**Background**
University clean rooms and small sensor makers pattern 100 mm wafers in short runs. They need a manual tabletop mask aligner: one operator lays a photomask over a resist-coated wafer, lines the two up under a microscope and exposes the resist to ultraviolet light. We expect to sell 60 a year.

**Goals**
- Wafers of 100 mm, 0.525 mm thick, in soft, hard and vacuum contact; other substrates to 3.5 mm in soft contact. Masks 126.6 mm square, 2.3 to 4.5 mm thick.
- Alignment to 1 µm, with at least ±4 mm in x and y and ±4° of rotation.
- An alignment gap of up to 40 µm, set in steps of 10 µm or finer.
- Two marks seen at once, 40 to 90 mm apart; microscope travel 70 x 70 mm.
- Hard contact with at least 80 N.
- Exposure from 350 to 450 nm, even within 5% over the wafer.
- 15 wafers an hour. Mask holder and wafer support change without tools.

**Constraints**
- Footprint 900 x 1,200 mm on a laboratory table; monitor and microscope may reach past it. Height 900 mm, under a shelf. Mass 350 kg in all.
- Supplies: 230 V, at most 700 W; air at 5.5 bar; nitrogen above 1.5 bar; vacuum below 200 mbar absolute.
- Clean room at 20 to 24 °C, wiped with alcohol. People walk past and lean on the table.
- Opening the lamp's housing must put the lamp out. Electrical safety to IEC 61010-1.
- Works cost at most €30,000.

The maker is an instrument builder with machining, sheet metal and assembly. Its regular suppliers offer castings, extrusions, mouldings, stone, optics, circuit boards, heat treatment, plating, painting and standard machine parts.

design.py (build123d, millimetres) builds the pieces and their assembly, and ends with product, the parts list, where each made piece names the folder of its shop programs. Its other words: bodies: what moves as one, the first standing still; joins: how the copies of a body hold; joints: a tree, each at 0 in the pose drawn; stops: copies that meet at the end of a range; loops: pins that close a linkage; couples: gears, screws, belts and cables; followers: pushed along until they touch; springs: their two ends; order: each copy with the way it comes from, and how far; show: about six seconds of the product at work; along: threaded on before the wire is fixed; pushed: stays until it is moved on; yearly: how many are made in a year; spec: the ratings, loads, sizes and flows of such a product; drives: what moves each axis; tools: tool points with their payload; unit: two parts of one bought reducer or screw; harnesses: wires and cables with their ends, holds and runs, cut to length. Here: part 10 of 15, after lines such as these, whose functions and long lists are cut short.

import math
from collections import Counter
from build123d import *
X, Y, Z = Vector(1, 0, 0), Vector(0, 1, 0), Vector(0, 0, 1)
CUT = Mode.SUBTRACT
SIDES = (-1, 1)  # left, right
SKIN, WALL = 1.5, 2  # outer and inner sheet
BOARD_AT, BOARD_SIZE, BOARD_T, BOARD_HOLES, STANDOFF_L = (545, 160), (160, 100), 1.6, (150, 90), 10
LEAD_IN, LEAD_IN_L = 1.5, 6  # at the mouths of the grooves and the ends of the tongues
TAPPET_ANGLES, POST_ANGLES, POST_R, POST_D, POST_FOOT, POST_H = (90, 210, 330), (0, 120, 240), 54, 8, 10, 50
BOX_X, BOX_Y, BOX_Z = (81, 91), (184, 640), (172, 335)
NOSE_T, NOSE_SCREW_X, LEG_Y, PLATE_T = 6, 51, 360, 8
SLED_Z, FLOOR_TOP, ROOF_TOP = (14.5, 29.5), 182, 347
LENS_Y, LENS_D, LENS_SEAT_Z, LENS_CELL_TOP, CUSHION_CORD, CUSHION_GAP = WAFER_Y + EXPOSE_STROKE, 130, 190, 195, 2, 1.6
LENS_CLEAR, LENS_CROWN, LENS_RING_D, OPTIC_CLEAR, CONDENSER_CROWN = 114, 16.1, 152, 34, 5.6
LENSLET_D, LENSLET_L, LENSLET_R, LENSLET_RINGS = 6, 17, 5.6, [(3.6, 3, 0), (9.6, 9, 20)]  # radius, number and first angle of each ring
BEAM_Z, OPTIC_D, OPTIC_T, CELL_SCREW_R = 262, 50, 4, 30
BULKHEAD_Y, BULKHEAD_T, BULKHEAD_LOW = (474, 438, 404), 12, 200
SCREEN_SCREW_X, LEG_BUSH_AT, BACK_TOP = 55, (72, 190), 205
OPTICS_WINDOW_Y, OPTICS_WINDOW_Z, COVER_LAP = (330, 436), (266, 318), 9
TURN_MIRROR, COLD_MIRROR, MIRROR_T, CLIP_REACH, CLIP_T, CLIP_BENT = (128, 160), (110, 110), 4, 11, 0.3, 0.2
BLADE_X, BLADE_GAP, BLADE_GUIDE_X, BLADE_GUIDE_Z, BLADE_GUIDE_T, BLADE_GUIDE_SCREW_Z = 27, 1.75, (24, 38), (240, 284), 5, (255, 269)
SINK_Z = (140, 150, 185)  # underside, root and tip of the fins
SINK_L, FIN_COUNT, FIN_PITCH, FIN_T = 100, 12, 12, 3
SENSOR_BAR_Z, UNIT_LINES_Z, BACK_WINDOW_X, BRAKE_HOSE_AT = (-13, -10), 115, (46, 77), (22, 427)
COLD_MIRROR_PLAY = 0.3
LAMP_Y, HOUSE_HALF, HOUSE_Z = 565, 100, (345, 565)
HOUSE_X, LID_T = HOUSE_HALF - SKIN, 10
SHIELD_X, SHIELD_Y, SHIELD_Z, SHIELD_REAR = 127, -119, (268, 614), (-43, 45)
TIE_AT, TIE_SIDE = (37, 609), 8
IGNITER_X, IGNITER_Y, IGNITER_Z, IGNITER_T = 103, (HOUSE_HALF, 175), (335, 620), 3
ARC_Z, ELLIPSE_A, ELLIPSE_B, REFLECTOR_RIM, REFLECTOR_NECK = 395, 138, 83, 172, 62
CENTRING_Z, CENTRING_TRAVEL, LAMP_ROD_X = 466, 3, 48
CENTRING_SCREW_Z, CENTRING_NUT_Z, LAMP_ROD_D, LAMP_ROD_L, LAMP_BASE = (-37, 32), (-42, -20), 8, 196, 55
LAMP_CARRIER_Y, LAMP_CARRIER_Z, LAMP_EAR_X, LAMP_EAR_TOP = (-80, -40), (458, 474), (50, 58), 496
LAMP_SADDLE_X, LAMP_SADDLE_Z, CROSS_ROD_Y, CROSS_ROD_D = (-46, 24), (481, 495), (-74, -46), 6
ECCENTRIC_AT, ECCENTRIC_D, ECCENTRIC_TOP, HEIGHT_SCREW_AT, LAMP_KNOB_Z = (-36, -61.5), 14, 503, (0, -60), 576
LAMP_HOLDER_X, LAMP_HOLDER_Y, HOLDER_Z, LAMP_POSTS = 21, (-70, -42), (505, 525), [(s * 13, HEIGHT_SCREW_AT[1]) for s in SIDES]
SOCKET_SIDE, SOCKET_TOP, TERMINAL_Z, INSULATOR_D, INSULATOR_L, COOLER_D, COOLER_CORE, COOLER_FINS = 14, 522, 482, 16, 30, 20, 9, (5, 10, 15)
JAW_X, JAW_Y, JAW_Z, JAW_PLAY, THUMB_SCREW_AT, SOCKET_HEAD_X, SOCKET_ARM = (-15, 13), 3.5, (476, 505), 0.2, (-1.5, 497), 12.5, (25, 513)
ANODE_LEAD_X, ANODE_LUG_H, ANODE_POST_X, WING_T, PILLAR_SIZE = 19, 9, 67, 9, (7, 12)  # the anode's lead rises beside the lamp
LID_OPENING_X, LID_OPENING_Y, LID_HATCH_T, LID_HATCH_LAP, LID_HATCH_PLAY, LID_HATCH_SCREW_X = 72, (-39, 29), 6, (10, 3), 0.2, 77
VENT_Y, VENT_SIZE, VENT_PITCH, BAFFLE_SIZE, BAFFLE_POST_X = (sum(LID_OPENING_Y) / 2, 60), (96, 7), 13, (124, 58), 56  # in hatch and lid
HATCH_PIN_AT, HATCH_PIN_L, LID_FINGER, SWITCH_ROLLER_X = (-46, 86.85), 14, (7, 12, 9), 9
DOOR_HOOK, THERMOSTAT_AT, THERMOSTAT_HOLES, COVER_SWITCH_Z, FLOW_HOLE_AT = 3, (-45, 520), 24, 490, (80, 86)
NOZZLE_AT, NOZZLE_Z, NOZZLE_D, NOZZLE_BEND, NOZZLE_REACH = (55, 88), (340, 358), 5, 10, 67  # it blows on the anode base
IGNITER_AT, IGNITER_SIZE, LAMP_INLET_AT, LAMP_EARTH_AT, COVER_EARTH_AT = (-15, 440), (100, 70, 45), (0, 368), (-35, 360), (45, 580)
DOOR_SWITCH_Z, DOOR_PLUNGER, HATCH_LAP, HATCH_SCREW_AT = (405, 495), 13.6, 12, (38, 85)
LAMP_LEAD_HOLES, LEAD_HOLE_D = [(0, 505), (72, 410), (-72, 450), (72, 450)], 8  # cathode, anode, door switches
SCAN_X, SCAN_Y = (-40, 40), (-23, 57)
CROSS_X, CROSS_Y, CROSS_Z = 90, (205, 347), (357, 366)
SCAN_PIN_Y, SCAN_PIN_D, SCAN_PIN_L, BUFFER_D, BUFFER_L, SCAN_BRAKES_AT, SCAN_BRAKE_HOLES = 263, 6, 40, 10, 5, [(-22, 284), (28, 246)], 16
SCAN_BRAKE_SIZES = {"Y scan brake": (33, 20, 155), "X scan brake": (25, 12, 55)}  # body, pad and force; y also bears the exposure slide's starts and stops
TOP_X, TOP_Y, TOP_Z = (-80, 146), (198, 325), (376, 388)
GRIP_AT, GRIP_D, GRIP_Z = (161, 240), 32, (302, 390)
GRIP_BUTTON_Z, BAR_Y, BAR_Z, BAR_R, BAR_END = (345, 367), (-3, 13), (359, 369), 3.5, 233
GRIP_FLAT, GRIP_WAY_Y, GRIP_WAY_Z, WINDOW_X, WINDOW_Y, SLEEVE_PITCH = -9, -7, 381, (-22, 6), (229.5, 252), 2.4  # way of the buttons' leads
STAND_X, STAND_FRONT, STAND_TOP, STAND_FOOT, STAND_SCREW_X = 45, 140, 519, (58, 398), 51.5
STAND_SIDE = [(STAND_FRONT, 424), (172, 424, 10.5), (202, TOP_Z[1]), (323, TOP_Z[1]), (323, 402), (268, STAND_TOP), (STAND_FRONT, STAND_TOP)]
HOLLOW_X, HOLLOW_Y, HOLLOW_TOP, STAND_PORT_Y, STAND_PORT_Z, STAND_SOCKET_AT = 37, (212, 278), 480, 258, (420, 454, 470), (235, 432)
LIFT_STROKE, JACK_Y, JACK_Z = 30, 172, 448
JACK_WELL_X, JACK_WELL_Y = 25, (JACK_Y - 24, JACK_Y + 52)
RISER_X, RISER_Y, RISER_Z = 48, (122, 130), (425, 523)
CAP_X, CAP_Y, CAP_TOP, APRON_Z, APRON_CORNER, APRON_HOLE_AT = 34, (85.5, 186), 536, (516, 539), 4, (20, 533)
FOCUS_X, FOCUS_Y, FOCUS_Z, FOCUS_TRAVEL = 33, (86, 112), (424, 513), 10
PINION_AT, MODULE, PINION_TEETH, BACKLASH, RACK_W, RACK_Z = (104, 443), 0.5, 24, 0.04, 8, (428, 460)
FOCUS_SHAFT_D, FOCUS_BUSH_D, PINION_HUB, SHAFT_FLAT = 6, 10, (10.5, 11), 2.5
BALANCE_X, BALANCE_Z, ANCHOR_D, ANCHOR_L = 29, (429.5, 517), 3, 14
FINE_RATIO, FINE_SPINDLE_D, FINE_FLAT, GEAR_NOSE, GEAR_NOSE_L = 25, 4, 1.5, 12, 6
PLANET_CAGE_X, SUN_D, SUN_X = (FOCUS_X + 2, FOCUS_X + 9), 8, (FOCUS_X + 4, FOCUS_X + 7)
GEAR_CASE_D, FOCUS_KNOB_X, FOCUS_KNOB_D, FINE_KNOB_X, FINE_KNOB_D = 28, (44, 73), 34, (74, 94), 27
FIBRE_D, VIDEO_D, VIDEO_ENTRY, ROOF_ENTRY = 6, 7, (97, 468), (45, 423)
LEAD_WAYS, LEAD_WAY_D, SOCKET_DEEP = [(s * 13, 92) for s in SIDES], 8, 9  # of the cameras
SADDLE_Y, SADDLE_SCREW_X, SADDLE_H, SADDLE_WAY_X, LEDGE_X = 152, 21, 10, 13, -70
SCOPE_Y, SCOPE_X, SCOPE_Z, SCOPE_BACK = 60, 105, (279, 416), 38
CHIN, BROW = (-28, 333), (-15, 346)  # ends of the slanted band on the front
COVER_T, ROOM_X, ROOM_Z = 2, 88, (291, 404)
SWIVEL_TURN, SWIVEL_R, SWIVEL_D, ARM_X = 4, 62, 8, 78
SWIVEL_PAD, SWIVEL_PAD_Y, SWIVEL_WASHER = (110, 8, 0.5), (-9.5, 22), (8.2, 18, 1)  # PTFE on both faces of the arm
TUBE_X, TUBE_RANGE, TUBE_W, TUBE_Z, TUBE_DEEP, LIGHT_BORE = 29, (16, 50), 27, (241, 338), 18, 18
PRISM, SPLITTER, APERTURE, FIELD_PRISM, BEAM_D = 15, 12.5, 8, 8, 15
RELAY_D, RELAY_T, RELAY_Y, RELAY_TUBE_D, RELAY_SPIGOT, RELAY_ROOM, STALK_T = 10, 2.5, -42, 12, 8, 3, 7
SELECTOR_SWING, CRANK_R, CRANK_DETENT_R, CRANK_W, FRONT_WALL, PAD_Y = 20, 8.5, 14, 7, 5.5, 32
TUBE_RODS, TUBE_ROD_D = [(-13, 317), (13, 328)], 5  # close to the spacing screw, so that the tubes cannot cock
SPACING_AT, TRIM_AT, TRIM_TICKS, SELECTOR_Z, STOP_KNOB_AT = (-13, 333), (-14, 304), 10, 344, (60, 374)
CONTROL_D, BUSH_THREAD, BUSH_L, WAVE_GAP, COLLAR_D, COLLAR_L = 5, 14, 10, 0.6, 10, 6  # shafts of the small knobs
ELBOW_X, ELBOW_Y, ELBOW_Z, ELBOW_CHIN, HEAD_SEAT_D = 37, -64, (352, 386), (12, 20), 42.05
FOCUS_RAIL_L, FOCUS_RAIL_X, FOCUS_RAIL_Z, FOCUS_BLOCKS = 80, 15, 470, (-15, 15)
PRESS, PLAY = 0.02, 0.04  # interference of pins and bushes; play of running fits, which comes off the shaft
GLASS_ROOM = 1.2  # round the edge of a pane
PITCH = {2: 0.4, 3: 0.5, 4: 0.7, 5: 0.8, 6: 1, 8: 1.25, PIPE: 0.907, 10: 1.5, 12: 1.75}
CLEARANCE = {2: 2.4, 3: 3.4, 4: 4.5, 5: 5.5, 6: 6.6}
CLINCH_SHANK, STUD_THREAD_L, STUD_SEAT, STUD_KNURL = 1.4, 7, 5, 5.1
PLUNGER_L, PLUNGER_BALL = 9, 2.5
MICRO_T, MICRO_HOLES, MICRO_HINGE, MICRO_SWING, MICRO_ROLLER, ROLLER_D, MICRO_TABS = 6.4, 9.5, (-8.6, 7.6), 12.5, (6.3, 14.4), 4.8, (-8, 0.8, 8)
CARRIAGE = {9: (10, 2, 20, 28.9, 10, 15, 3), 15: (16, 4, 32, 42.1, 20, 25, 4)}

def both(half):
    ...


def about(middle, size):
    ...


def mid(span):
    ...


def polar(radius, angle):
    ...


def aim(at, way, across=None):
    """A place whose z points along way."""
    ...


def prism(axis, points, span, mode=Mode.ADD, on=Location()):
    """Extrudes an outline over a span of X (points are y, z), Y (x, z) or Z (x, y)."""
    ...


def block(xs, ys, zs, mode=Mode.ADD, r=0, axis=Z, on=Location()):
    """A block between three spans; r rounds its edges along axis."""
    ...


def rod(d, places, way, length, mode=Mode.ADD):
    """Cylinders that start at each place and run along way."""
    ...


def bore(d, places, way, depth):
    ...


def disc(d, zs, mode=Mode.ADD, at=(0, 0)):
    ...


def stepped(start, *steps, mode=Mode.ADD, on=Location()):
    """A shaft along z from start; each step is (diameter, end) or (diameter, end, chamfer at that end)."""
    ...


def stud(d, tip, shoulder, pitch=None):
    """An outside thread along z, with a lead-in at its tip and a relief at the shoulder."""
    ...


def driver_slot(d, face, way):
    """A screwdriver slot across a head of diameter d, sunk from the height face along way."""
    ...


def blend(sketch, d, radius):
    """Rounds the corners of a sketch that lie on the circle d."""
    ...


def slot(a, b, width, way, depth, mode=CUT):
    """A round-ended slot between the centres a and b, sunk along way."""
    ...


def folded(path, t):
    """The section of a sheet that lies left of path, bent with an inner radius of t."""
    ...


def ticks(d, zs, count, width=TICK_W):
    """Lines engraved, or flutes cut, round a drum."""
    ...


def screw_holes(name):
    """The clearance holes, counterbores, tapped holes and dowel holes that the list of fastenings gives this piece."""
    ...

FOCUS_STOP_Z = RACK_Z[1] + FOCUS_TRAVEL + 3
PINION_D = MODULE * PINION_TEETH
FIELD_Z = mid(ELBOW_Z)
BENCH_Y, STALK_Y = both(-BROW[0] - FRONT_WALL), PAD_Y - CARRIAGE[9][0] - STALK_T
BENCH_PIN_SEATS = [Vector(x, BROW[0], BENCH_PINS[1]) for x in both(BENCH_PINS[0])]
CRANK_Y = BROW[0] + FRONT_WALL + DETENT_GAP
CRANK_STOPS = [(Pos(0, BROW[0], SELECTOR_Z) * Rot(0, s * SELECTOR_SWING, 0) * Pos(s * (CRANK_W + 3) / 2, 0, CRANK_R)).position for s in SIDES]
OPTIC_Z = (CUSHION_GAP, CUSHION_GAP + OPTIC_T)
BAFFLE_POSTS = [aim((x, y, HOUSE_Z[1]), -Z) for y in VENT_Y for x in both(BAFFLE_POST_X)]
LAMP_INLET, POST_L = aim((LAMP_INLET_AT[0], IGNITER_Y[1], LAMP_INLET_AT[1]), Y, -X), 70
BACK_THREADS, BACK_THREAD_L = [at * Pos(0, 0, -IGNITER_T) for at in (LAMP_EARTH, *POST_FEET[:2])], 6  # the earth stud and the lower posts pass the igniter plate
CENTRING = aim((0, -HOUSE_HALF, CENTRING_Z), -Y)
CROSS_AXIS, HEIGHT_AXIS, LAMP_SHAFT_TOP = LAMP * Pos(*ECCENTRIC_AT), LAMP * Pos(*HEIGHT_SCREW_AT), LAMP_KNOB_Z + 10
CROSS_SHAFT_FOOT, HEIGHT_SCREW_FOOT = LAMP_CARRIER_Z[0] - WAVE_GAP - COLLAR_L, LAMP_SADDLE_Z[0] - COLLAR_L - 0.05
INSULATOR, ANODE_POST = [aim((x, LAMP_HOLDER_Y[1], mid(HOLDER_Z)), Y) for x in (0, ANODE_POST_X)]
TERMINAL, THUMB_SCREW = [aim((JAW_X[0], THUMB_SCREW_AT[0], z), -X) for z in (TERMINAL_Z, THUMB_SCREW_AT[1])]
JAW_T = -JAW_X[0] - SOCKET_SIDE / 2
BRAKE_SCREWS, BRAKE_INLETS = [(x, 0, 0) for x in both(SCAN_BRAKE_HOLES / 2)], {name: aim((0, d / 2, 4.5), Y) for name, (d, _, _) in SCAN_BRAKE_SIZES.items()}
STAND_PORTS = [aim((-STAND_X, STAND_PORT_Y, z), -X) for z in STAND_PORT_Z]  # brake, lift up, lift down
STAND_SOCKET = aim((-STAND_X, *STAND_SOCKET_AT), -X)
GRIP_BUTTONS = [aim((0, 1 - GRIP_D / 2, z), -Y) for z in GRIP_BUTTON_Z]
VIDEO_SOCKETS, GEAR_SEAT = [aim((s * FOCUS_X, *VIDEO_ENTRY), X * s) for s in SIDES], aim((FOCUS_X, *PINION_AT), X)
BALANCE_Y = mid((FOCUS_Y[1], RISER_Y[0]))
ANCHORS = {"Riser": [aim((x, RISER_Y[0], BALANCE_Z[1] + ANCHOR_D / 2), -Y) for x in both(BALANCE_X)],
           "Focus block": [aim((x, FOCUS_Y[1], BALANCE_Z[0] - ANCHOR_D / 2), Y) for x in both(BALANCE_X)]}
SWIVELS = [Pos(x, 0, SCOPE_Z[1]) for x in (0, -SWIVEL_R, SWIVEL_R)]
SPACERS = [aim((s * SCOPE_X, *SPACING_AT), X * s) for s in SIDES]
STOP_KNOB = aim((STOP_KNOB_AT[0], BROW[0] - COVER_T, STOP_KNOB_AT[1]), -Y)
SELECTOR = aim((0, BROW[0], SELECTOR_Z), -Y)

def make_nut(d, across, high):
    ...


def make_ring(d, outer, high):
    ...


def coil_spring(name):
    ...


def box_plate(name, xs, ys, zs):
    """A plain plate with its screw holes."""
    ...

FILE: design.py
def make_lens_plate():
    with BuildPart() as lenslet:
        with Locations((0, 0, LENSLET_R), (0, 0, LENSLET_L - LENSLET_R)):
            Sphere(LENSLET_R)
        disc(LENSLET_D, (-1, LENSLET_L + 1), Mode.INTERSECT)
    with BuildPart() as plate:
        disc(OPTIC_D, OPTIC_Z)
        for radius, count, first in LENSLET_RINGS:
            with PolarLocations(radius, count, first):
                add(lenslet.part)
    return plate.part


def make_front_lens_cell():
    """The lens hangs in it with its crown toward the mask, which keeps the field even."""
    with BuildPart() as cell:
        disc(LENS_RING_D, (FLOOR_TOP, LENS_CELL_TOP))
        stepped(FLOOR_TOP, (LENS_D - 6, LENS_SEAT_Z), (LENS_D + 0.3, LENS_CELL_TOP), mode=CUT)
        screw_holes("Front lens cell")
    return cell.part


def make_light_screen():
    """It shuts the room under the bulkheads, so that no light gets round the shutter."""
    x, zs = BOX_X[0] - 0.2, (BULKHEAD_LOW - SKIN, BULKHEAD_LOW)
    with BuildPart() as screen:
        block(both(x), (LEG_Y + 2, BULKHEAD_Y[0] + BULKHEAD_T), zs)
        block(about(x, 36), about(BRAKE_HOSE_AT[1], 22), zs, CUT, 5)
        screw_holes("Light screen")
    return screen.part


def make_optics_cover():
    """Lenses and turning mirror are cleaned through the window behind it."""
    return box_plate("Optics cover", (-BOX_X[1] - SKIN, -BOX_X[1]), *[(a - COVER_LAP, b + COVER_LAP) for a, b in (OPTICS_WINDOW_Y, OPTICS_WINDOW_Z)])


def make_blade_guide():
    (x0, _), zs = BLADE_GUIDE_X, [z - BEAM_Z for z in BLADE_GUIDE_Z]
    with BuildPart() as strip:
        block(BLADE_GUIDE_X, (0, BLADE_GUIDE_T), zs)
        block((x0, BLADE_X + 0.5), about(BLADE_GAP + SKIN / 2, SKIN + 0.7), zs, CUT)
        screw_holes("Blade guide")
    return strip.part


def make_front_lens_ring():
    with BuildPart() as ring:
        disc(LENS_RING_D, (0, WALL))
        disc(LENS_D - 6, (0, WALL), CUT)
        screw_holes("Front lens ring")
    return ring.part


def make_bulkhead():
    with BuildPart() as plate:
        block(both(BOX_X[0]), (0, BULKHEAD_T), (BULKHEAD_LOW, BOX_Z[1] - 0.5))
        stepped(0, (OPTIC_D + 0.2, OPTIC_Z[1]), (OPTIC_CLEAR, BULKHEAD_T), mode=CUT, on=aim((0, 0, BEAM_Z), Y))
        screw_holes("Bulkhead")
    return plate.part


def make_lens_ring():
    with BuildPart() as ring:
        disc(2 * CELL_SCREW_R + 10, (-WALL, 0))
        disc(OPTIC_D - 6, (-WALL, 0), CUT)
        screw_holes("Lens ring")
    return ring.part


def mirror_plate(name, size, play=0):
    with BuildPart() as plate:
        block((play - BOX_X[0], BOX_X[0]), both(size[1] / 2 + 8), (-10, -CLIP_BENT))
        block(both(size[0] / 2 + GLASS_ROOM), both(size[1] / 2 + GLASS_ROOM), (-MIRROR_T, 0), CUT)
        bore(6, [(a * size[0] / 2, b * size[1] / 2, 0) for a in SIDES for b in SIDES], -Z, MIRROR_T)
        block(both(size[0] / 2 - 6), both(size[1] / 2 - 6), (-10, 0), CUT, 8)
        screw_holes(name)
    return plate.part


def make_mirror_edging(size):
    """A soft strip between the glass and the rim of its pocket."""
    with BuildPart() as edging:
        block(*[both(v / 2 + GLASS_ROOM) for v in size], (-MIRROR_T, -0.5))
        block(*[both(v / 2) for v in size], (-MIRROR_T, 0), CUT)
    return edging.part


def make_turning_mirror_plate():
    return mirror_plate("Turning mirror plate", TURN_MIRROR)


def make_cold_mirror_plate():
    """It slides in with play, and stands on three points: two pins in the walls' grooves, and one screw that draws it to the right wall."""
    return mirror_plate("Cold mirror plate", COLD_MIRROR, COLD_MIRROR_PLAY)


def make_sensor_bar():
    """Holds the photodiode behind the turning mirror, in the light that the mirror lets through."""
    with BuildPart() as bar:
        block(both(BOX_X[0] - 3), both(8), SENSOR_BAR_Z, r=2)
        disc(8, SENSOR_BAR_Z, CUT)
        screw_holes("Sensor bar")
    return bar.part


def make_light_sensor():
    with BuildPart() as sensor:
        stepped(-6, (8, 12, 0.8))
        add(make_nut(8, 11, 3))
        disc(5, (-6, -5), CUT)
    return sensor.part


def make_mirror_clip():
    """A flat leaf spring; the mirror stands proud of its plate and bends it."""
    with BuildPart() as clip:
        block((-CLIP_REACH - 3, 5), both(32), (0, CLIP_T), r=2)
        screw_holes("Mirror clip")
    return clip.part


def make_heat_sink():
    with BuildPart() as sink:
        block(both(BOX_X[0]), both(SINK_L / 2), SINK_Z[:2])
        with BuildSketch(Plane.XY.offset(SINK_Z[1])):
            with GridLocations(FIN_PITCH, 1, FIN_COUNT, 1):
                Rectangle(FIN_T, SINK_L)
        extrude(amount=SINK_Z[2] - SINK_Z[1])
        screw_holes("Heat sink")
    return sink.part


# ======== Lamp house

def make_lamp_floor():
    with BuildPart() as floor:
        block(both(HOUSE_X), both(HOUSE_HALF), (BOX_Z[1], HOUSE_Z[0]))
        disc(150, (BOX_Z[1], HOUSE_Z[0]), CUT)
        disc(NOZZLE_D, (BOX_Z[1], HOUSE_Z[0]), CUT, NOZZLE_AT)
        disc(LEAD_HOLE_D, (BOX_Z[1], HOUSE_Z[0]), CUT, FLOW_HOLE_AT)
        disc(LEAD_HOLE_D, (BOX_Z[1], HOUSE_Z[0]), CUT, HATCH_PIN_AT)
        screw_holes("Lamp floor")
    return floor.part


def lamp_wall(name, y, d, holes, threads=(), hook=0):
    """The lamp's rods come in through the back, and the igniter plate shuts them in."""
    with BuildPart() as plate:
        block(both(HOUSE_HALF + hook if hook else HOUSE_X), (y, y + PLATE_T), HOUSE_Z)
        for s in SIDES * bool(hook):  # the doors' front edges hook into these grooves
            block(sorted((s * HOUSE_X, s * (HOUSE_HALF + 0.3))), (y + PLATE_T - hook, y + PLATE_T), HOUSE_Z, CUT)
        bore(8, [(x, HOUSE_HALF, CENTRING_Z) for x in both(LAMP_ROD_X)], -Y, LAMP_ROD_L + 0.2)
        bore(d, [(x, y, z) for x, z in holes], Y, PLATE_T)
        for at in threads:
            stepped(-BACK_THREAD_L - 3 * PITCH[4], (4 - PITCH[4], -BACK_THREAD_L), (4, 0), mode=CUT, on=at)
        screw_holes(name)
    return plate.part


def make_lamp_front():
    return lamp_wall("Lamp front", -HOUSE_HALF, 6.1, [(0, CENTRING_Z)], hook=DOOR_HOOK)


def make_lamp_back():
    return lamp_wall("Lamp back", HOUSE_HALF - PLATE_T, LEAD_HOLE_D, LAMP_LEAD_HOLES, BACK_THREADS)


def knob_ways(z, t):
    """Room for the two upright shafts, which travel with the lamp."""
    slot(*[(ECCENTRIC_AT[0], y, z) for y in about(ECCENTRIC_AT[1], 2 * CENTRING_TRAVEL)], CONTROL_D + 2, Z, t)
    disc(CONTROL_D + 10, (z, z + t), CUT, HEIGHT_SCREW_AT)


def lid_vents(y, t):
    with BuildSketch(Plane.XY.offset(HOUSE_Z[1])) as vents:
        with Locations((0, y)), GridLocations(1, VENT_PITCH, 1, 4):
            SlotOverall(*VENT_SIZE)
    extrude(vents.sketch, t, mode=CUT)


def make_lamp_lid():
    zs = (HOUSE_Z[1], HOUSE_Z[1] + LID_T)
    with BuildPart() as lid:
        block(both(HOUSE_X), both(HOUSE_HALF), zs)
        block(both(LID_OPENING_X), LID_OPENING_Y, zs, CUT, 8)
        lid_vents(VENT_Y[1], LID_T)
        bore(3, [at.position for at in BAFFLE_POSTS[2:]], Z, LID_T)
        knob_ways(HOUSE_Z[1], LID_T)
        screw_holes("Lamp lid")
    return lid.part


def make_lid_hatch():
    """The lamp is changed through its opening of 144 x 68. Its finger presses an interlock under the lid."""
    x, y, (z0, z1) = LID_OPENING_X - LID_HATCH_PLAY, VENT_Y[0], (HOUSE_Z[1], HOUSE_Z[1] + LID_T)
    deep = LID_OPENING_Y[1] - LID_OPENING_Y[0]
    with BuildPart() as hatch:
        block(both(LID_OPENING_X + LID_HATCH_LAP[0]), about(y, deep + 2 * LID_HATCH_LAP[1]), (z1, z1 + LID_HATCH_T), r=4)
        block(both(x), about(y, deep - 2 * LID_HATCH_PLAY), (z0, z1), r=8)
        block((-x, LID_FINGER[0] - x), about(y, LID_FINGER[1]), (z0 - LID_FINGER[2], z0))
        chamfer(hatch.edges().group_by(Axis.Z)[0].sort_by(Axis.X)[0], LEAD_IN)
        lid_vents(y, LID_T + LID_HATCH_T)
        for at in BAFFLE_POSTS[:2]:
            stepped(-LID_T - 3 * PITCH[3], (3 - PITCH[3], -LID_T), (3, 0), mode=CUT, on=at)
        screw_holes("Lid hatch")
    return hatch.part


def make_light_baffle():
    top = HOUSE_Z[1] - STANDOFF_L
    return box_plate("Light baffle", *[both(v / 2) for v in BAFFLE_SIZE], (top - SKIN, top))


def make_lamp_door():
    return box_plate("Lamp door", both(SKIN / 2), (PLATE_T - DOOR_HOOK + 0.3 - HOUSE_HALF, HOUSE_HALF), (BOX_Z[1], HOUSE_Z[1] + LID_T))


def make_lamp_hatch():
    """Behind it the cold mirror is drawn out for cleaning. A screw in its flange rises through the lamp floor to an interlock."""
    y, top, edge = BOX_Y[1], BOX_Z[1], LAMP_Y + HATCH_SCREW_AT[1] + 9
    with BuildPart() as hatch:
        prism(X, folded([(edge, top), (y, top), (y, BACK_TOP - HATCH_LAP)], WALL), both(BOX_X[1]))
        block((NOZZLE_AT[0] - 8, BOX_X[1]), (y + 3 * WALL, edge), (top - WALL, top), CUT)  # clears the flow switch and its leads
        screw_holes("Lamp hatch")
    return hatch.part


def make_heat_shield():
    (z0, z1), (y0, y1) = SHIELD_Z, SHIELD_REAR
    with BuildPart() as shield:
        prism(Z, folded([(-SHIELD_X, y1), (-SHIELD_X, SHIELD_Y), (SHIELD_X, SHIELD_Y), (SHIELD_X, y1)], SKIN), SHIELD_Z)
        prism(X, [(y0, z0), (y1 + 1, z0), (y1 + 1, z1), (y1, z1)], both(SHIELD_X), CUT)
        block(both(BOX_X[1] + 4), about(SHIELD_Y, 10), (z0, ROOF_TOP + 2 * SKIN), CUT)
        prism(X, folded([(SHIELD_Y, ROOF_TOP + 10), (SHIELD_Y, ROOF_TOP), (-HOUSE_HALF - 1, ROOF_TOP)], SKIN), both(BOX_X[0]))
        bore(8, [(0, SHIELD_Y, CENTRING_Z)], Y, SKIN)
        screw_holes("Heat shield")
    return shield.part


def make_tie_bar():
    return box_plate("Tie bar", both(SHIELD_X - SKIN), about(TIE_AT[0], TIE_SIDE), about(TIE_AT[1], TIE_SIDE))


def make_igniter_plate():
    gap = WALL + 0.3
    with BuildPart() as plate:
        block(both(IGNITER_X - gap), (IGNITER_Y[0], IGNITER_Y[0] + IGNITER_T), (IGNITER_Z[0] + gap, IGNITER_Z[1] - gap))
        bore(CLEARANCE[4], [at.position for at in BACK_THREADS], Y, IGNITER_T)
        bore(LEAD_HOLE_D, [(x, IGNITER_Y[0], z) for x, z in LAMP_LEAD_HOLES], Y, IGNITER_T)
        screw_holes("Igniter plate")
    return plate.part

def make_igniter_cover():
    x, (y0, y1), (z0, z1), bend = IGNITER_X, IGNITER_Y, IGNITER_Z, 2 * WALL
    with BuildPart() as cover:
        prism(Z, folded([(x, y0), (x, y1), (-x, y1), (-x, y0)], WALL), (z0 + bend, z1 - bend))
        prism(X, folded([(y0, z0), (y1, z0), (y1, z1), (y0, z1)], WALL), both(x - bend))
        for s, zs in zip(SIDES, ((z0, z0 + WALL), (z1 - WALL, z1))):  # the flanges widen to close the corners
            block(sorted((s * x, s * (x - WALL))), (y0, y1 - bend - 1), (z0 + WALL + 0.5, z1 - WALL - 0.5))
            block(both(x), (y0, y1 - bend - 1), zs)
        bore(22, [LAMP_INLET.position], -Y, WALL)
        screw_holes("Igniter cover")
    return cover.part


def make_igniter():
    wide, high, deep = IGNITER_SIZE
    with BuildPart() as igniter:
        block(both(wide / 2), both(high / 2 + 12), (0, 3.5), r=4)
        block(both(wide / 2), both(high / 2), (0, deep), r=4)
        screw_holes("Igniter")
    return igniter.part


def make_lamp_inlet():
    with BuildPart() as inlet:
        block(both(16), both(16), (0, 3), r=3)
        stepped(-10, (21.5, 0), (23, 15, 1))
        disc(18, (5, 15), CUT)
        rod(1.6, [(*polar(5, a), 5) for a in range(0, 360, 72)], Z, 8)
        screw_holes("Lamp inlet")
    return inlet.part


def make_door_interlock():
    """A door, a hatch, the lid or the igniter's cover meets its roller and presses it 0.7 past the switching point."""
    with BuildPart() as switch:
        block(both(14), both(8), (0, 10.3), r=2.8)
        block((-10.5, -7.5), (8, DOOR_PLUNGER - ROLLER_D / 2), (3.5, 6.8))
        rod(ROLLER_D, [(-10.5, DOOR_PLUNGER - ROLLER_D / 2, 5.15)], X, 3)
        screw_holes("Door interlock")
    return switch.part


def make_thermal_cut_out():
    with BuildPart() as switch:
        slot(*[(x, 0, 0) for x in both(THERMOSTAT_HOLES / 2)], 7, Z, 1, Mode.ADD)
        stepped(0, (16, 12, 0.8))
        screw_holes("Thermal cut-out")
    return switch.part


def make_cooling_nozzle():
    z0, z1 = NOZZLE_Z
    with BuildPart() as nozzle:
        with BuildLine(Plane.XZ):
            FilletPolyline((0, z0), (0, z1), (NOZZLE_REACH, z1), radius=NOZZLE_BEND)
        with BuildSketch(Plane.XY.offset(z0)):
            Circle(NOZZLE_D / 2)
            Circle(NOZZLE_D / 2 - 1, mode=CUT)
        sweep()
    return nozzle.part


def make_reflector():
    centre, foot = ARC_Z - math.sqrt(ELLIPSE_A ** 2 - ELLIPSE_B ** 2), HOUSE_Z[0]
    with BuildPart() as bowl:
        with BuildSketch(Plane.XZ):
            with Locations((0, foot + 1)):
                Rectangle(REFLECTOR_RIM, 2)
            with Locations((0, centre)):
                Ellipse(ELLIPSE_B + 1.2, ELLIPSE_A + 1.2)
                Ellipse(ELLIPSE_B, ELLIPSE_A, mode=CUT)
            with Locations((REFLECTOR_NECK / 2, foot)):
                Rectangle(REFLECTOR_RIM, ELLIPSE_A, align=(Align.MIN, Align.MIN), mode=Mode.INTERSECT)
        revolve(axis=Axis.Z)
        slot(*[(*NOZZLE_AT, z) for z in NOZZLE_Z], NOZZLE_D + 3, -Vector(*NOZZLE_AT).normalized(), NOZZLE_REACH)
        screw_holes("Reflector")
    return bowl.part


def cross_rod_bores():
    bore(CROSS_ROD_D, [(-LAMP_EAR_X[1], y, mid(LAMP_SADDLE_Z)) for y in CROSS_ROD_Y], X, 2 * LAMP_EAR_X[1])


def make_lamp_carrier():
    (y0, y1), (z0, z1), (inner, outer), (floor, entry) = LAMP_CARRIER_Y, LAMP_CARRIER_Z, LAMP_EAR_X, CENTRING_NUT_Z
    flank = [(outer, z0), (outer, LAMP_EAR_TOP), (inner, LAMP_EAR_TOP), (inner, z1)]
    with BuildPart() as carrier:
        prism(Y, flank + [(-x, z) for x, z in flank[::-1]], LAMP_CARRIER_Y)
        bore(LAMP_ROD_D, [(x, y0, CENTRING_Z) for x in both(LAMP_ROD_X)], Y, y1 - y0)
        stepped(floor - 3 * PITCH[6], (6 - PITCH[6], floor), (6, entry), mode=CUT, on=CENTRING)
        disc(CONTROL_D + 0.1, LAMP_CARRIER_Z, CUT, ECCENTRIC_AT)
        cross_rod_bores()
        screw_holes("Lamp carrier")
    return carrier.part


def make_lamp_saddle():
    (z0, z1), (x, y) = LAMP_SADDLE_Z, ECCENTRIC_AT
    with BuildPart() as saddle:
        block(LAMP_SADDLE_X, LAMP_CARRIER_Y, LAMP_SADDLE_Z)
        cross_rod_bores()
        slot((x, y - 0.5, z0), (x, y + CENTRING_TRAVEL + 0.5, z0), ECCENTRIC_D, Z, z1 - z0)
        bore(POST_D - PRESS, [(*at, z0) for at in LAMP_POSTS], Z, z1 - z0)
        disc(CONTROL_D + 0.1, LAMP_SADDLE_Z, CUT, HEIGHT_SCREW_AT)
    return saddle.part


def make_lamp_eccentric():
    """A quarter turn either way shifts the saddle across by its throw."""
    zs = (LAMP_CARRIER_Z[1], ECCENTRIC_TOP)
    with BuildPart() as eccentric:
        disc(ECCENTRIC_D - 2 * PLAY, zs)
        disc(CONTROL_D, zs, CUT, (0, -CENTRING_TRAVEL))
        screw_holes("Lamp eccentric")
    return eccentric.part


def bright_rod(d, zs):
    with BuildPart() as shaft:
        disc(d, zs)
        chamfer(shaft.edges().filter_by(GeomType.CIRCLE), 0.5)
    return shaft.part


def make_cross_shaft():
    return bright_rod(CONTROL_D, (CROSS_SHAFT_FOOT, LAMP_SHAFT_TOP))


def make_height_screw():
    return bright_rod(CONTROL_D, (HEIGHT_SCREW_FOOT, LAMP_SHAFT_TOP))


def make_lamp_holder():
    x, tip, (y0, y1), (z0, z1) = LAMP_HOLDER_X, ANODE_POST_X + 11, LAMP_HOLDER_Y, HOLDER_Z
    with BuildPart() as holder:
        prism(Z, [(-x, y0, 3), (x, y0, 3), (x, y1 - WING_T, 5.5), (tip, y1 - WING_T, 2), (tip, y1, 2), (-x, y1, 3)], HOLDER_Z)
        stepped(-WING_T, (5, 0), mode=CUT, on=ANODE_POST)
        bore(POST_D, [(*at, z0) for at in LAMP_POSTS], Z, z1 - z0)
        disc(CONTROL_D, HOLDER_Z, CUT, HEIGHT_SCREW_AT)
        stepped(-10 - 3 * PITCH[5], (5 - PITCH[5], -10), (5, 0), mode=CUT, on=INSULATOR)
    return holder.part


def make_centring_screw():
    return bright_rod(6, CENTRING_SCREW_Z)


def make_knurled_knob(name, d, bush):
    with BuildPart() as knob:
        stepped(0, (d / 2, 5), (d, 17, 2))
        ticks(d, (5, 17), 24, d / 24)
        disc(bush, (0, 10), CUT)
        screw_holes(name)
    return knob.part


def make_centring_collar():
    with BuildPart() as collar:
        add(make_ring(6.05, 14, COLLAR_L))
        screw_holes("Centring collar")
    return collar.part


def make_socket_jaw():
    """It stays on its insulator with the cathode's lead. The socket hangs in its channel, and a thumb screw clamps it there."""
    y, half = LAMP_HOLDER_Y[1] + INSULATOR_L, SOCKET_SIDE / 2
    with BuildPart() as jaw:
        block(JAW_X, (y, -half), (JAW_Z[0], SOCKET_TOP))
        block(JAW_X, (y, JAW_Y), JAW_Z)
        block((-half - JAW_PLAY, half), (-half, JAW_Y), JAW_Z, CUT)
        prism(Y, [(-half - 2.5, JAW_Z[1]), (half + 2.5, JAW_Z[1]), (0, JAW_Z[1] - half - 2.5)], (-half, JAW_Y), CUT)  # lead-in; it clears the fillets under the socket's head
        for at in (TERMINAL, THUMB_SCREW):
            stepped(-JAW_T, (4, 0), mode=CUT, on=at)
        screw_holes("Socket jaw")
    return jaw.part


def make_thumb_screw():
    with BuildPart() as screw:
        stepped(-10, (4, 0), (8, 6), (16, 9.5, 0.4))
    return screw.part


def make_lamp_socket():
    """The lamp is screwed into it and wired on the bench, and both are lowered through the lid and the reflector's neck.
    Its head rests on the jaw and sets the arc's height; its arm carries the bush that keeps the anode's lead off the bulb."""
    foot, half, seat, (tip, arm) = ARC_Z + LAMP_BASE, SOCKET_SIDE / 2, JAW_Z[1], SOCKET_ARM
    with BuildPart() as socket:
        prism(Y, [(-half, foot), (half, foot), (half, seat, 2.2), (tip, seat), (tip, arm), (SOCKET_HEAD_X, arm, 2.2), (SOCKET_HEAD_X, SOCKET_TOP), (-SOCKET_HEAD_X, SOCKET_TOP),
                  (-SOCKET_HEAD_X, seat), (-half, seat, 2.2)], both(half))
        stepped(foot, (5, foot + 11), (5 - PITCH[5], foot + 11 + 3 * PITCH[5]), mode=CUT)
        disc(LEAD_HOLE_D, (seat, arm), CUT, (ANODE_LEAD_X, 0))
    return socket.part


def make_anode_lug():
    with BuildPart() as lug:
        disc(10, (0, 1))
        slot((0, 0, 0), (ANODE_LEAD_X, 0, 0), 5, Z, 1, Mode.ADD)
        disc(4, (0, ANODE_LUG_H), at=(ANODE_LEAD_X, 0))
        disc(5.2, (0, 1), CUT)
    return lug.part


def make_anode_terminal():
    side, high = PILLAR_SIZE
    with BuildPart() as terminal:
        disc(4, (-STUD_THREAD_L, 0))
        block(both(side / 2), both(side / 2), (0, high), r=1)
    return terminal.part


def make_anode_cooler():
    """A finned nut, turned by hand, that clamps the lead's lug. It hangs in the lamp's own shadow."""
    with BuildPart() as cooler:
        stepped(0, *[step for z in COOLER_FINS for step in ((COOLER_CORE, z), (COOLER_D, z + 2))])
        disc(5, (0, COOLER_FINS[-1] + 2), CUT)
    return cooler.part


def make_arc_lamp():
    with BuildPart() as lamp:
        stepped(-LAMP_BASE - 9, (5, -LAMP_BASE), (13, -35), (9, 35), (13, LAMP_BASE), (5, LAMP_BASE + 9))
        Sphere(11)
    return lamp.part


# ======== Manipulator, lift and focus

def make_cross_plate():
    with BuildPart() as plate:
        block(both(CROSS_X), CROSS_Y, CROSS_Z, r=3)
        disc(SCAN_PIN_D - PRESS, CROSS_Z, CUT, (0, SCAN_PIN_Y))
        screw_holes("Cross plate")
    return plate.part


def make_scan_brake(name):
    d, pad, _ = SCAN_BRAKE_SIZES[name]
    with BuildPart() as brake:
        stepped(0, (d, 9, 0.5), (pad, CARRIAGE[9][0]))
        bore(3, BRAKE_SCREWS, Z, 5)
        bore(3, [BRAKE_INLETS[name].position], -Y, 5)
    return brake.part


def make_manipulator_plate():
    (x0, x1), (y0, y1), tip, (t0, t1), way_y = TOP_X, TOP_Y, GRIP_AT[0] + GRIP_FLAT, about(GRIP_AT[1], 26), GRIP_AT[1] + GRIP_WAY_Y
    with BuildPart() as plate:
        prism(Z, [(x0, y0, 3), (x1, y0, 3), (x1, t0, 3.5), (tip, t0), (tip, t1), (x1, t1, 3.5), (x1, y1, 3), (x0, y1, 3)], TOP_Z)
        slot((SCAN_X[0] + 1, SCAN_PIN_Y, TOP_Z[0]), (SCAN_X[1] - 1, SCAN_PIN_Y, TOP_Z[0]), BUFFER_D + 2, Z, 6)  # ends the scan in x
        block(WINDOW_X, WINDOW_Y, TOP_Z, CUT, 3.5)  # leads and brake hose rise into the stand
        block((0, tip), about(way_y, 4), (TOP_Z[0], GRIP_WAY_Z + 3), CUT)
        screw_holes("Manipulator plate")
    return plate.part


def make_lead_sleeve():
    with BuildPart() as sleeve:
        block(both(2), both(3), (0, 6))
        bore(2, [(0, y, 0) for y in both(SLEEVE_PITCH / 2)], Z, 6)
    return sleeve.part


def make_grip():
    (z0, z1), r = GRIP_Z, GRIP_D / 2
    with BuildPart() as grip:
        stepped(z0, (GRIP_D, z0 + 14), (GRIP_D - 2, z0 + 15.5), (GRIP_D, z1, 1))
        block((-r, GRIP_FLAT), both(r), (TOP_Z[0], z1), CUT)
        block(both(r), (BAR_Y[0] - 0.05, BAR_Y[1] + 0.05), (BAR_Z[0], BAR_Z[1] + 0.1), CUT, BAR_R, X)
        disc(7, (z0, GRIP_WAY_Z + 3), CUT, (0, GRIP_WAY_Y))
        bore(5, [(0, GRIP_WAY_Y, GRIP_WAY_Z)], -X, r)
        for at in GRIP_BUTTONS:
            stepped(-8, (5, 0), (8, 1), mode=CUT, on=at)
        screw_holes("Grip")
    return grip.part


def make_grip_bar():
    with BuildPart() as bar:
        block((-28, BAR_END - GRIP_AT[0]), BAR_Y, BAR_Z, r=BAR_R, axis=X)
        screw_holes("Grip bar")
    return bar.part


def make_grip_button():
    with BuildPart() as button:
        stepped(-6, (5, 0), (6.5, 2.5, 0.5))
    return button.part


def make_stand():
    with BuildPart() as stand:
        prism(X, STAND_SIDE, both(STAND_X))
        block(both(STAND_FOOT[0]), (STAND_SIDE[2][0], STAND_SIDE[3][0]), (TOP_Z[1], STAND_FOOT[1]))
        block(both(JACK_WELL_X), JACK_WELL_Y, (JACK_Z, STAND_TOP), CUT, 10.5)  # lift cylinder and its fittings
        block(both(HOLLOW_X), HOLLOW_Y, (TOP_Z[1], HOLLOW_TOP), CUT, 12)
        bore(5, [at.position for at in STAND_PORTS], X, STAND_X - HOLLOW_X)
        bore(16, [STAND_SOCKET.position], X, STAND_X - HOLLOW_X)
        screw_holes("Stand")
    return stand.part


def make_riser():
    with BuildPart() as plate:
        block(both(RISER_X), RISER_Y, RISER_Z)
        bore(ANCHOR_D, [at.position for at in ANCHORS["Riser"]], Y, ANCHOR_L)
        screw_holes("Riser")
    return plate.part


def make_spring_anchor():
    neck = about(BALANCE_Y - FOCUS_Y[1], 1.2)
    with BuildPart() as pin:
        stepped(-ANCHOR_L / 2, (ANCHOR_D, neck[0]), (2, neck[1]), (ANCHOR_D, ANCHOR_L / 2, 0.3))
    return pin.part


def make_balance_spring():  # its hooks lie in the necks of two anchors
    return coil_spring("Balance spring")


def make_riser_cap():
    (y0, y1), neck = CAP_Y, RISER_Y[1] + 8
    with BuildPart() as cap:
        prism(Z, [(-CAP_X, y0), (CAP_X, y0), (CAP_X, neck, 5), (14, y1, 8), (-14, y1, 8), (-CAP_X, neck, 5)], (RISER_Z[1], CAP_TOP))
        screw_holes("Riser cap")
    return cap.part


def make_cap_apron():
    with BuildPart() as apron:
        block(both(CAP_X), (CAP_Y[0] - 3, CAP_Y[0]), APRON_Z)
        chamfer(apron.edges().filter_by(Axis.Y), APRON_CORNER)
        bore(4, [(x, CAP_Y[0], APRON_HOLE_AT[1]) for x in both(APRON_HOLE_AT[0])], -Y, 3)
        screw_holes("Cap apron")
    return apron.part


def make_cable_saddle():
    with BuildPart() as saddle:
        block(both(SADDLE_SCREW_X + 5), both(5), (0, SADDLE_H), r=3)
        for x in both(SADDLE_WAY_X):
            block(about(x, VIDEO_D), both(5), (0, VIDEO_D), CUT)
        screw_holes("Cable saddle")
    return saddle.part


def make_focus_block():
    y, z = PINION_AT
    with BuildPart() as body:
        prism(Z, [(-FOCUS_X, FOCUS_Y[0], 5), (FOCUS_X, FOCUS_Y[0], 5), (FOCUS_X, FOCUS_Y[1], 1), (-FOCUS_X, FOCUS_Y[1], 1)], FOCUS_Z)
        block((-RACK_W / 2 - 2, PINION_HUB[1] + 1), (y - PINION_D / 2 - 1, FOCUS_Y[1]), about(z, PINION_D + 8), CUT, 3.5, Y)
        block(both(RACK_W / 2 + 0.5), (FOCUS_Y[1] - 3, FOCUS_Y[1]), (FOCUS_Z[0] - 5, FOCUS_STOP_Z + 5), CUT, 3.5, Y)  # way of the rack
        bore(FOCUS_BUSH_D, [(-FOCUS_X, y, z)], X, 2 * FOCUS_X)
        stepped(-GEAR_NOSE_L - 5, (GEAR_NOSE - 1, -GEAR_NOSE_L - 2), (GEAR_NOSE, 0), mode=CUT, on=GEAR_SEAT)
        bore(6 - PRESS, [(0, FOCUS_Y[1], FOCUS_STOP_Z)], -Y, 10)
        bore(ANCHOR_D, [at.position for at in ANCHORS["Focus block"]], -Y, ANCHOR_L / 2)
        for socket in VIDEO_SOCKETS:
            stepped(-24, (7.5, -7), (8, 0), mode=CUT, on=socket)
        bore(LEAD_WAY_D, [(*at, FOCUS_Z[0]) for at in LEAD_WAYS], Z, VIDEO_ENTRY[1] + 4 - FOCUS_Z[0])
        screw_holes("Focus block")
    return body.part


def rack_gaps():
    pitch = math.pi * MODULE
    count = round((FOCUS_TRAVEL + 3) / pitch)
    return [PINION_AT[1] + k * pitch for k in range(-count, count + 1)]


def make_focus_rack():
    line, half, slope = PINION_AT[0] + PINION_D / 2, math.pi * MODULE / 4, math.tan(math.radians(20))
    with BuildPart() as rack:
        block(both(RACK_W / 2), (line - MODULE, RISER_Y[0]), RACK_Z)
        with BuildSketch(Plane.YZ):
            with Locations(*[(line, z) for z in rack_gaps()]):
                Polygon(*[(deep * MODULE, s * (half - deep * MODULE * slope)) for deep, s in ((-1, -1), (1.25, -1), (1.25, 1), (-1, 1))], align=None)
        extrude(amount=RACK_W, both=True, mode=CUT)
        screw_holes("Focus rack")
    return rack.part


def tooth_flank():
    """Radius and angle from the tooth's middle, along the pinion's 20 degree involute."""
    def involute(radius):
        angle = math.acos(base / radius)
        return math.tan(angle) - angle

    base, tip = PINION_D / 2 * math.cos(math.radians(20)), PINION_D / 2 + MODULE
    half = (math.pi * MODULE / 2 - BACKLASH) / PINION_D + involute(PINION_D / 2)
    return [(r, math.degrees(half - involute(r))) for r in (base, PINION_D / 2, tip)]


def make_focus_pinion():
    root, flank = PINION_D / 2 - 1.25 * MODULE, tooth_flank()
    with BuildSketch() as tooth:
        with BuildLine():
            left, right = [ThreePointArc(*[polar(r, s * a) for r, a in flank]) for s in SIDES]
            Line(left @ 1, right @ 1)
            Polyline(left @ 0, *[polar(root - MODULE / 5, s * 1.4 * flank[0][1]) for s in SIDES], right @ 0)
        make_face()
    with BuildPart() as pinion:
        with BuildSketch(Plane.XY.offset(-RACK_W / 2)):
            Circle(root)
            with PolarLocations(0, PINION_TEETH):
                add(tooth.sketch)
        extrude(amount=RACK_W)
        stepped(RACK_W / 2, PINION_HUB)
        disc(FOCUS_SHAFT_D, both(PINION_HUB[1]), CUT)
        screw_holes("Focus pinion")
    return pinion.part


def make_focus_gear():
    with BuildPart() as case:
        stepped(FOCUS_X - GEAR_NOSE_L, (GEAR_NOSE, FOCUS_X), (GEAR_CASE_D, FOCUS_KNOB_X[0] - 0.5, 1))
        stepped(0, (FOCUS_SHAFT_D, PLANET_CAGE_X[0]), (GEAR_CASE_D - 6, PLANET_CAGE_X[1]), (FOCUS_SHAFT_D, FOCUS_KNOB_X[0]), mode=CUT)
    return case.part


def make_focus_shaft():
    d = FOCUS_SHAFT_D - PLAY
    with BuildPart() as shaft:
        stepped(-FOCUS_X, (d, PLANET_CAGE_X[0] + PLAY), (GEAR_CASE_D - 7, PLANET_CAGE_X[1] - PLAY), (d, FOCUS_KNOB_X[1]))
        stepped(SUN_X[0], (SUN_D + 0.2, SUN_X[1]), (FINE_SPINDLE_D, FOCUS_KNOB_X[1]), mode=CUT)
        for z in (mid(FOCUS_KNOB_X), PINION_HUB[1] - 3.5):
            block((SHAFT_FLAT, FOCUS_SHAFT_D), both(FOCUS_SHAFT_D), about(z, 7), CUT)
    return shaft.part


def make_focus_spindle():
    """Its sun wheel lies between the cheeks of the planets' cage, which keep it in."""
    with BuildPart() as spindle:
        stepped(SUN_X[0] + PLAY, (SUN_D, SUN_X[1] - PLAY), (FINE_SPINDLE_D - PLAY, FINE_KNOB_X[1] - 7))
        block((FINE_FLAT, FINE_SPINDLE_D), both(FINE_SPINDLE_D), (FINE_KNOB_X[0] + 3, FINE_KNOB_X[1]), CUT)
    return spindle.part


def make_focus_bush():
    with BuildPart() as bush:
        stepped(-10, (FOCUS_BUSH_D + 2 * PRESS, 0), (FOCUS_BUSH_D + 4, 2))
        chamfer(bush.edges().sort_by(Axis.Z)[0], 0.5)
        disc(FOCUS_SHAFT_D, (-10, 2), CUT)
    return bush.part


def make_focus_knob():
    with BuildPart() as knob:
        stepped(FOCUS_KNOB_X[0], (FOCUS_KNOB_D, FOCUS_KNOB_X[1], 1.5))
        disc(FOCUS_SHAFT_D, FOCUS_KNOB_X, CUT)
        screw_holes("Focus knob")
    return knob.part


def make_fine_knob():
    x0, x1 = FINE_KNOB_X
    with BuildPart() as knob:
        stepped(x0, (FINE_KNOB_D, x1, 1))
        disc(FINE_SPINDLE_D, (x0, x1 - 6), CUT)
        screw_holes("Fine knob")
    return knob.part


def make_swivel_arm():
    zs, back = (SCOPE_Z[1] + SWIVEL_PAD[2], FOCUS_Z[0]), FOCUS_Y[1] - SCOPE_Y
    x, y = polar(SWIVEL_R, SWIVEL_TURN)
    flank = [(ARM_X, -14, 4), (ARM_X, 30, 4), (FOCUS_X + 4, back, 4), (RACK_W + 4, back, 0), (RACK_W, back - 3, 6.5)]
    with BuildPart() as arm:
        prism(Z, flank + [(-u, v, r) for u, v, r in flank[::-1]], zs)
        disc(SWIVEL_D, zs, CUT)
        for s in SIDES:
            slot((s * x, 0.25 - y, zs[0]), (s * x, y - 0.25, zs[0]), SWIVEL_D + 0.5, Z, zs[1] - zs[0])
        bore(LEAD_WAY_D, [(u, v - SCOPE_Y, zs[0]) for u, v in LEAD_WAYS], Z, zs[1] - zs[0])
        screw_holes("Swivel arm")
    return arm.part


def make_swivel_screw():
    with BuildPart() as screw:
        stepped(0, (SWIVEL_D - PLAY, FOCUS_Z[0] - SCOPE_Z[1] + SWIVEL_WASHER[2] + 0.55), (14, 13, 0.5))
        stud(6, -10, 0)
        driver_slot(14, 13, -1)
    return screw.part


# ======== Microscope

def relay_way(y, way, depth):
    """The slot in which the relay tube shifts."""
    slot(*[(x, y, FIELD_Z) for x in both(RELAY_ROOM)], RELAY_TUBE_D + 1, way, depth)


def make_microscope_body():
    (z0, z1), step = SCOPE_Z, TUBE_Z[1] + 1
    with BuildPart() as body:
        prism(X, [(CHIN[0], z0), (SCOPE_BACK, z0), (SCOPE_BACK, z1), (BROW[0], z1), BROW, CHIN], both(SCOPE_X))
        block(both(ROOM_X), (BROW[0] + FRONT_WALL, SCOPE_BACK), ROOM_Z, CUT, 6.5, Y)
        block(both(ROOM_X), (-TUBE_DEEP - 2, SCOPE_BACK), (ROOM_Z[0], step), CUT, 6.5, Y)
        for s, spacer in zip(SIDES, SPACERS):
            block(sorted((s * (TUBE_RANGE[0] - TUBE_W / 2), s * (TUBE_RANGE[1] + TUBE_W / 2))), both(TUBE_DEEP + 0.5), (z0, ROOM_Z[0]), CUT, 3.5)
            stepped(-24, (BUSH_THREAD - 2, -BUSH_L - 5), (BUSH_THREAD - 1, -BUSH_L - 2), (BUSH_THREAD, 0), mode=CUT, on=spacer)
        bore(CONTROL_D, [(-SCOPE_X, *TRIM_AT)], X, 2 * SCOPE_X)
        bore(TUBE_ROD_D, [(-SCOPE_X, *at) for at in TUBE_RODS], X, 2 * SCOPE_X)
        bore(6, [at.position for at in SWIVELS], -Z, z1 - ROOM_Z[1])
        bore(LEAD_WAY_D, [(x, y - SCOPE_Y, z1) for x, y in LEAD_WAYS], -Z, z1 - ROOM_Z[1])
        relay_way(BROW[0], Y, FRONT_WALL)
        bore(4, [STOP_KNOB.position], Y, COVER_T + FRONT_WALL)
        stepped(-FRONT_WALL, (CONTROL_D, 0), (7.5, 10), mode=CUT, on=SELECTOR)
        bore(3 - PRESS, CRANK_STOPS + BENCH_PIN_SEATS, Y, FRONT_WALL)
        for z, x in (polar(CRANK_DETENT_R, a) for a in (0, *both(SELECTOR_SWING))):  # the selector's detent: split field, left, right
            bore(1.8, [(x, BROW[0], SELECTOR_Z + z)], Y, FRONT_WALL)
        screw_holes("Microscope body")
    return body.part


def spacing_scale():
    """Place, foot and length of the ticks by which the objectives' spacing is read."""
    return [(s * x, SCOPE_Z[0] + 1, 5 if x % 10 else 8) for s in SIDES for x in range(12, TUBE_RANGE[1] + 1, 2)]


def make_lower_cover():
    face = CHIN[0] - COVER_T
    with BuildPart() as cover:
        block(both(SCOPE_X), (face, CHIN[0]), (SCOPE_Z[0], CHIN[1]))
        with BuildSketch(Plane.XZ.offset(-face)):
            for x, z, length in spacing_scale():
                with Locations((x, z)):
                    Rectangle(0.4, length, align=(Align.CENTER, Align.MIN))
        extrude(amount=-0.3, mode=CUT)
        screw_holes("Lower cover")
    return cover.part


def make_upper_cover():
    with BuildPart() as cover:
        block(both(SCOPE_X), (BROW[0] - COVER_T, BROW[0]), (BROW[1] + 2, SCOPE_Z[1]))
        relay_way(BROW[0], -Y, COVER_T)
        bore(CLEARANCE[4], [STOP_KNOB.position], Y, COVER_T)
        screw_holes("Upper cover")
    return cover.part


def make_back_cover():
    return box_plate("Back cover", both(SCOPE_X), (SCOPE_BACK, SCOPE_BACK + COVER_T), SCOPE_Z)


def make_head_elbow():
    (z0, z1), back = ELBOW_Z, BROW[0] - COVER_T
    with BuildPart() as elbow:
        block(both(ELBOW_X), (ELBOW_Y, back), ELBOW_Z)
        disc(2 * ELBOW_X, ELBOW_Z, at=(0, ELBOW_Y))
        prism(X, [(ELBOW_Y + ELBOW_CHIN[0], z0), (ELBOW_Y - ELBOW_X, z0 + ELBOW_CHIN[1]), (ELBOW_Y - ELBOW_X, z0)], both(ELBOW_X), CUT)
        block(both(PRISM / 2 + 3.5), about(ELBOW_Y, PRISM + 0.2), (FIELD_Z - PRISM / 2, z1), CUT, 3.5)
        stepped(z1 - 8.5, (HEAD_SEAT_D, z1), mode=CUT, on=Pos(0, ELBOW_Y, 0))  # takes the head's spigot of 42
        bore(RELAY_TUBE_D, [(0, back, FIELD_Z)], -Y, back - ELBOW_Y)
        relay_way(back, -Y, back - RELAY_Y + 1.5)
        screw_holes("Head elbow")
    return elbow.part


def make_filter_knob():
    with BuildPart() as knob:
        stepped(0, (7, 4), (11, 12, 0.6))
        stud(4, -7, 0)
    return knob.part


def make_field_selector():
    with BuildPart() as knob:
        stepped(BROW[0] - CRANK_Y - PLUNGER_L, (CONTROL_D - PLAY, 0), (7, 9.5), (11, 21, 0.6))
        bore(2, [(-CONTROL_D, 0, BROW[0] - CRANK_Y - PLUNGER_L / 2)], X, 2 * CONTROL_D)
    return knob.part


def make_selector_crank():
    """Its pin shifts the relay lens across the knife edge, so that both fields or either one reach the eyepieces."""
    with BuildPart() as crank:
        with BuildSketch(Plane((0, 0, 0), Z, Y)) as plan:
            Circle(4.5)
            with Locations((CRANK_DETENT_R / 2, 0)):
                SlotCenterToCenter(CRANK_DETENT_R, CRANK_W)
            blend(plan, 9, 5)
        extrude(amount=PLUNGER_L)
        for d, z in ((CONTROL_D, 0), (3 - PRESS, CRANK_R), (4, CRANK_DETENT_R)):
            bore(d, [(0, 0, z)], Y, PLUNGER_L)
        bore(2, [(-5, PLUNGER_L / 2, 0)], X, 10)
    return crank.part


def make_rail_pad():
    return box_plate("Rail pad", both(FOCUS_RAIL_L / 2), (PAD_Y, SCOPE_BACK), about(FIELD_Z, 12))


def make_prism_stalk():
    pin = SELECTOR_Z + CRANK_R
    with BuildPart() as stalk:
        block(both(9.5), (STALK_Y, STALK_Y + STALK_T), (pin - 6, FIELD_Z + 12), r=2, axis=Y)
        bore(RELAY_SPIGOT, [(0, STALK_Y, FIELD_Z)], Y, STALK_T)
        slot((0, STALK_Y, pin - 2), (0, STALK_Y, pin + 1), 3 + PLAY, Y, STALK_T)
        screw_holes("Prism stalk")
    return stalk.part
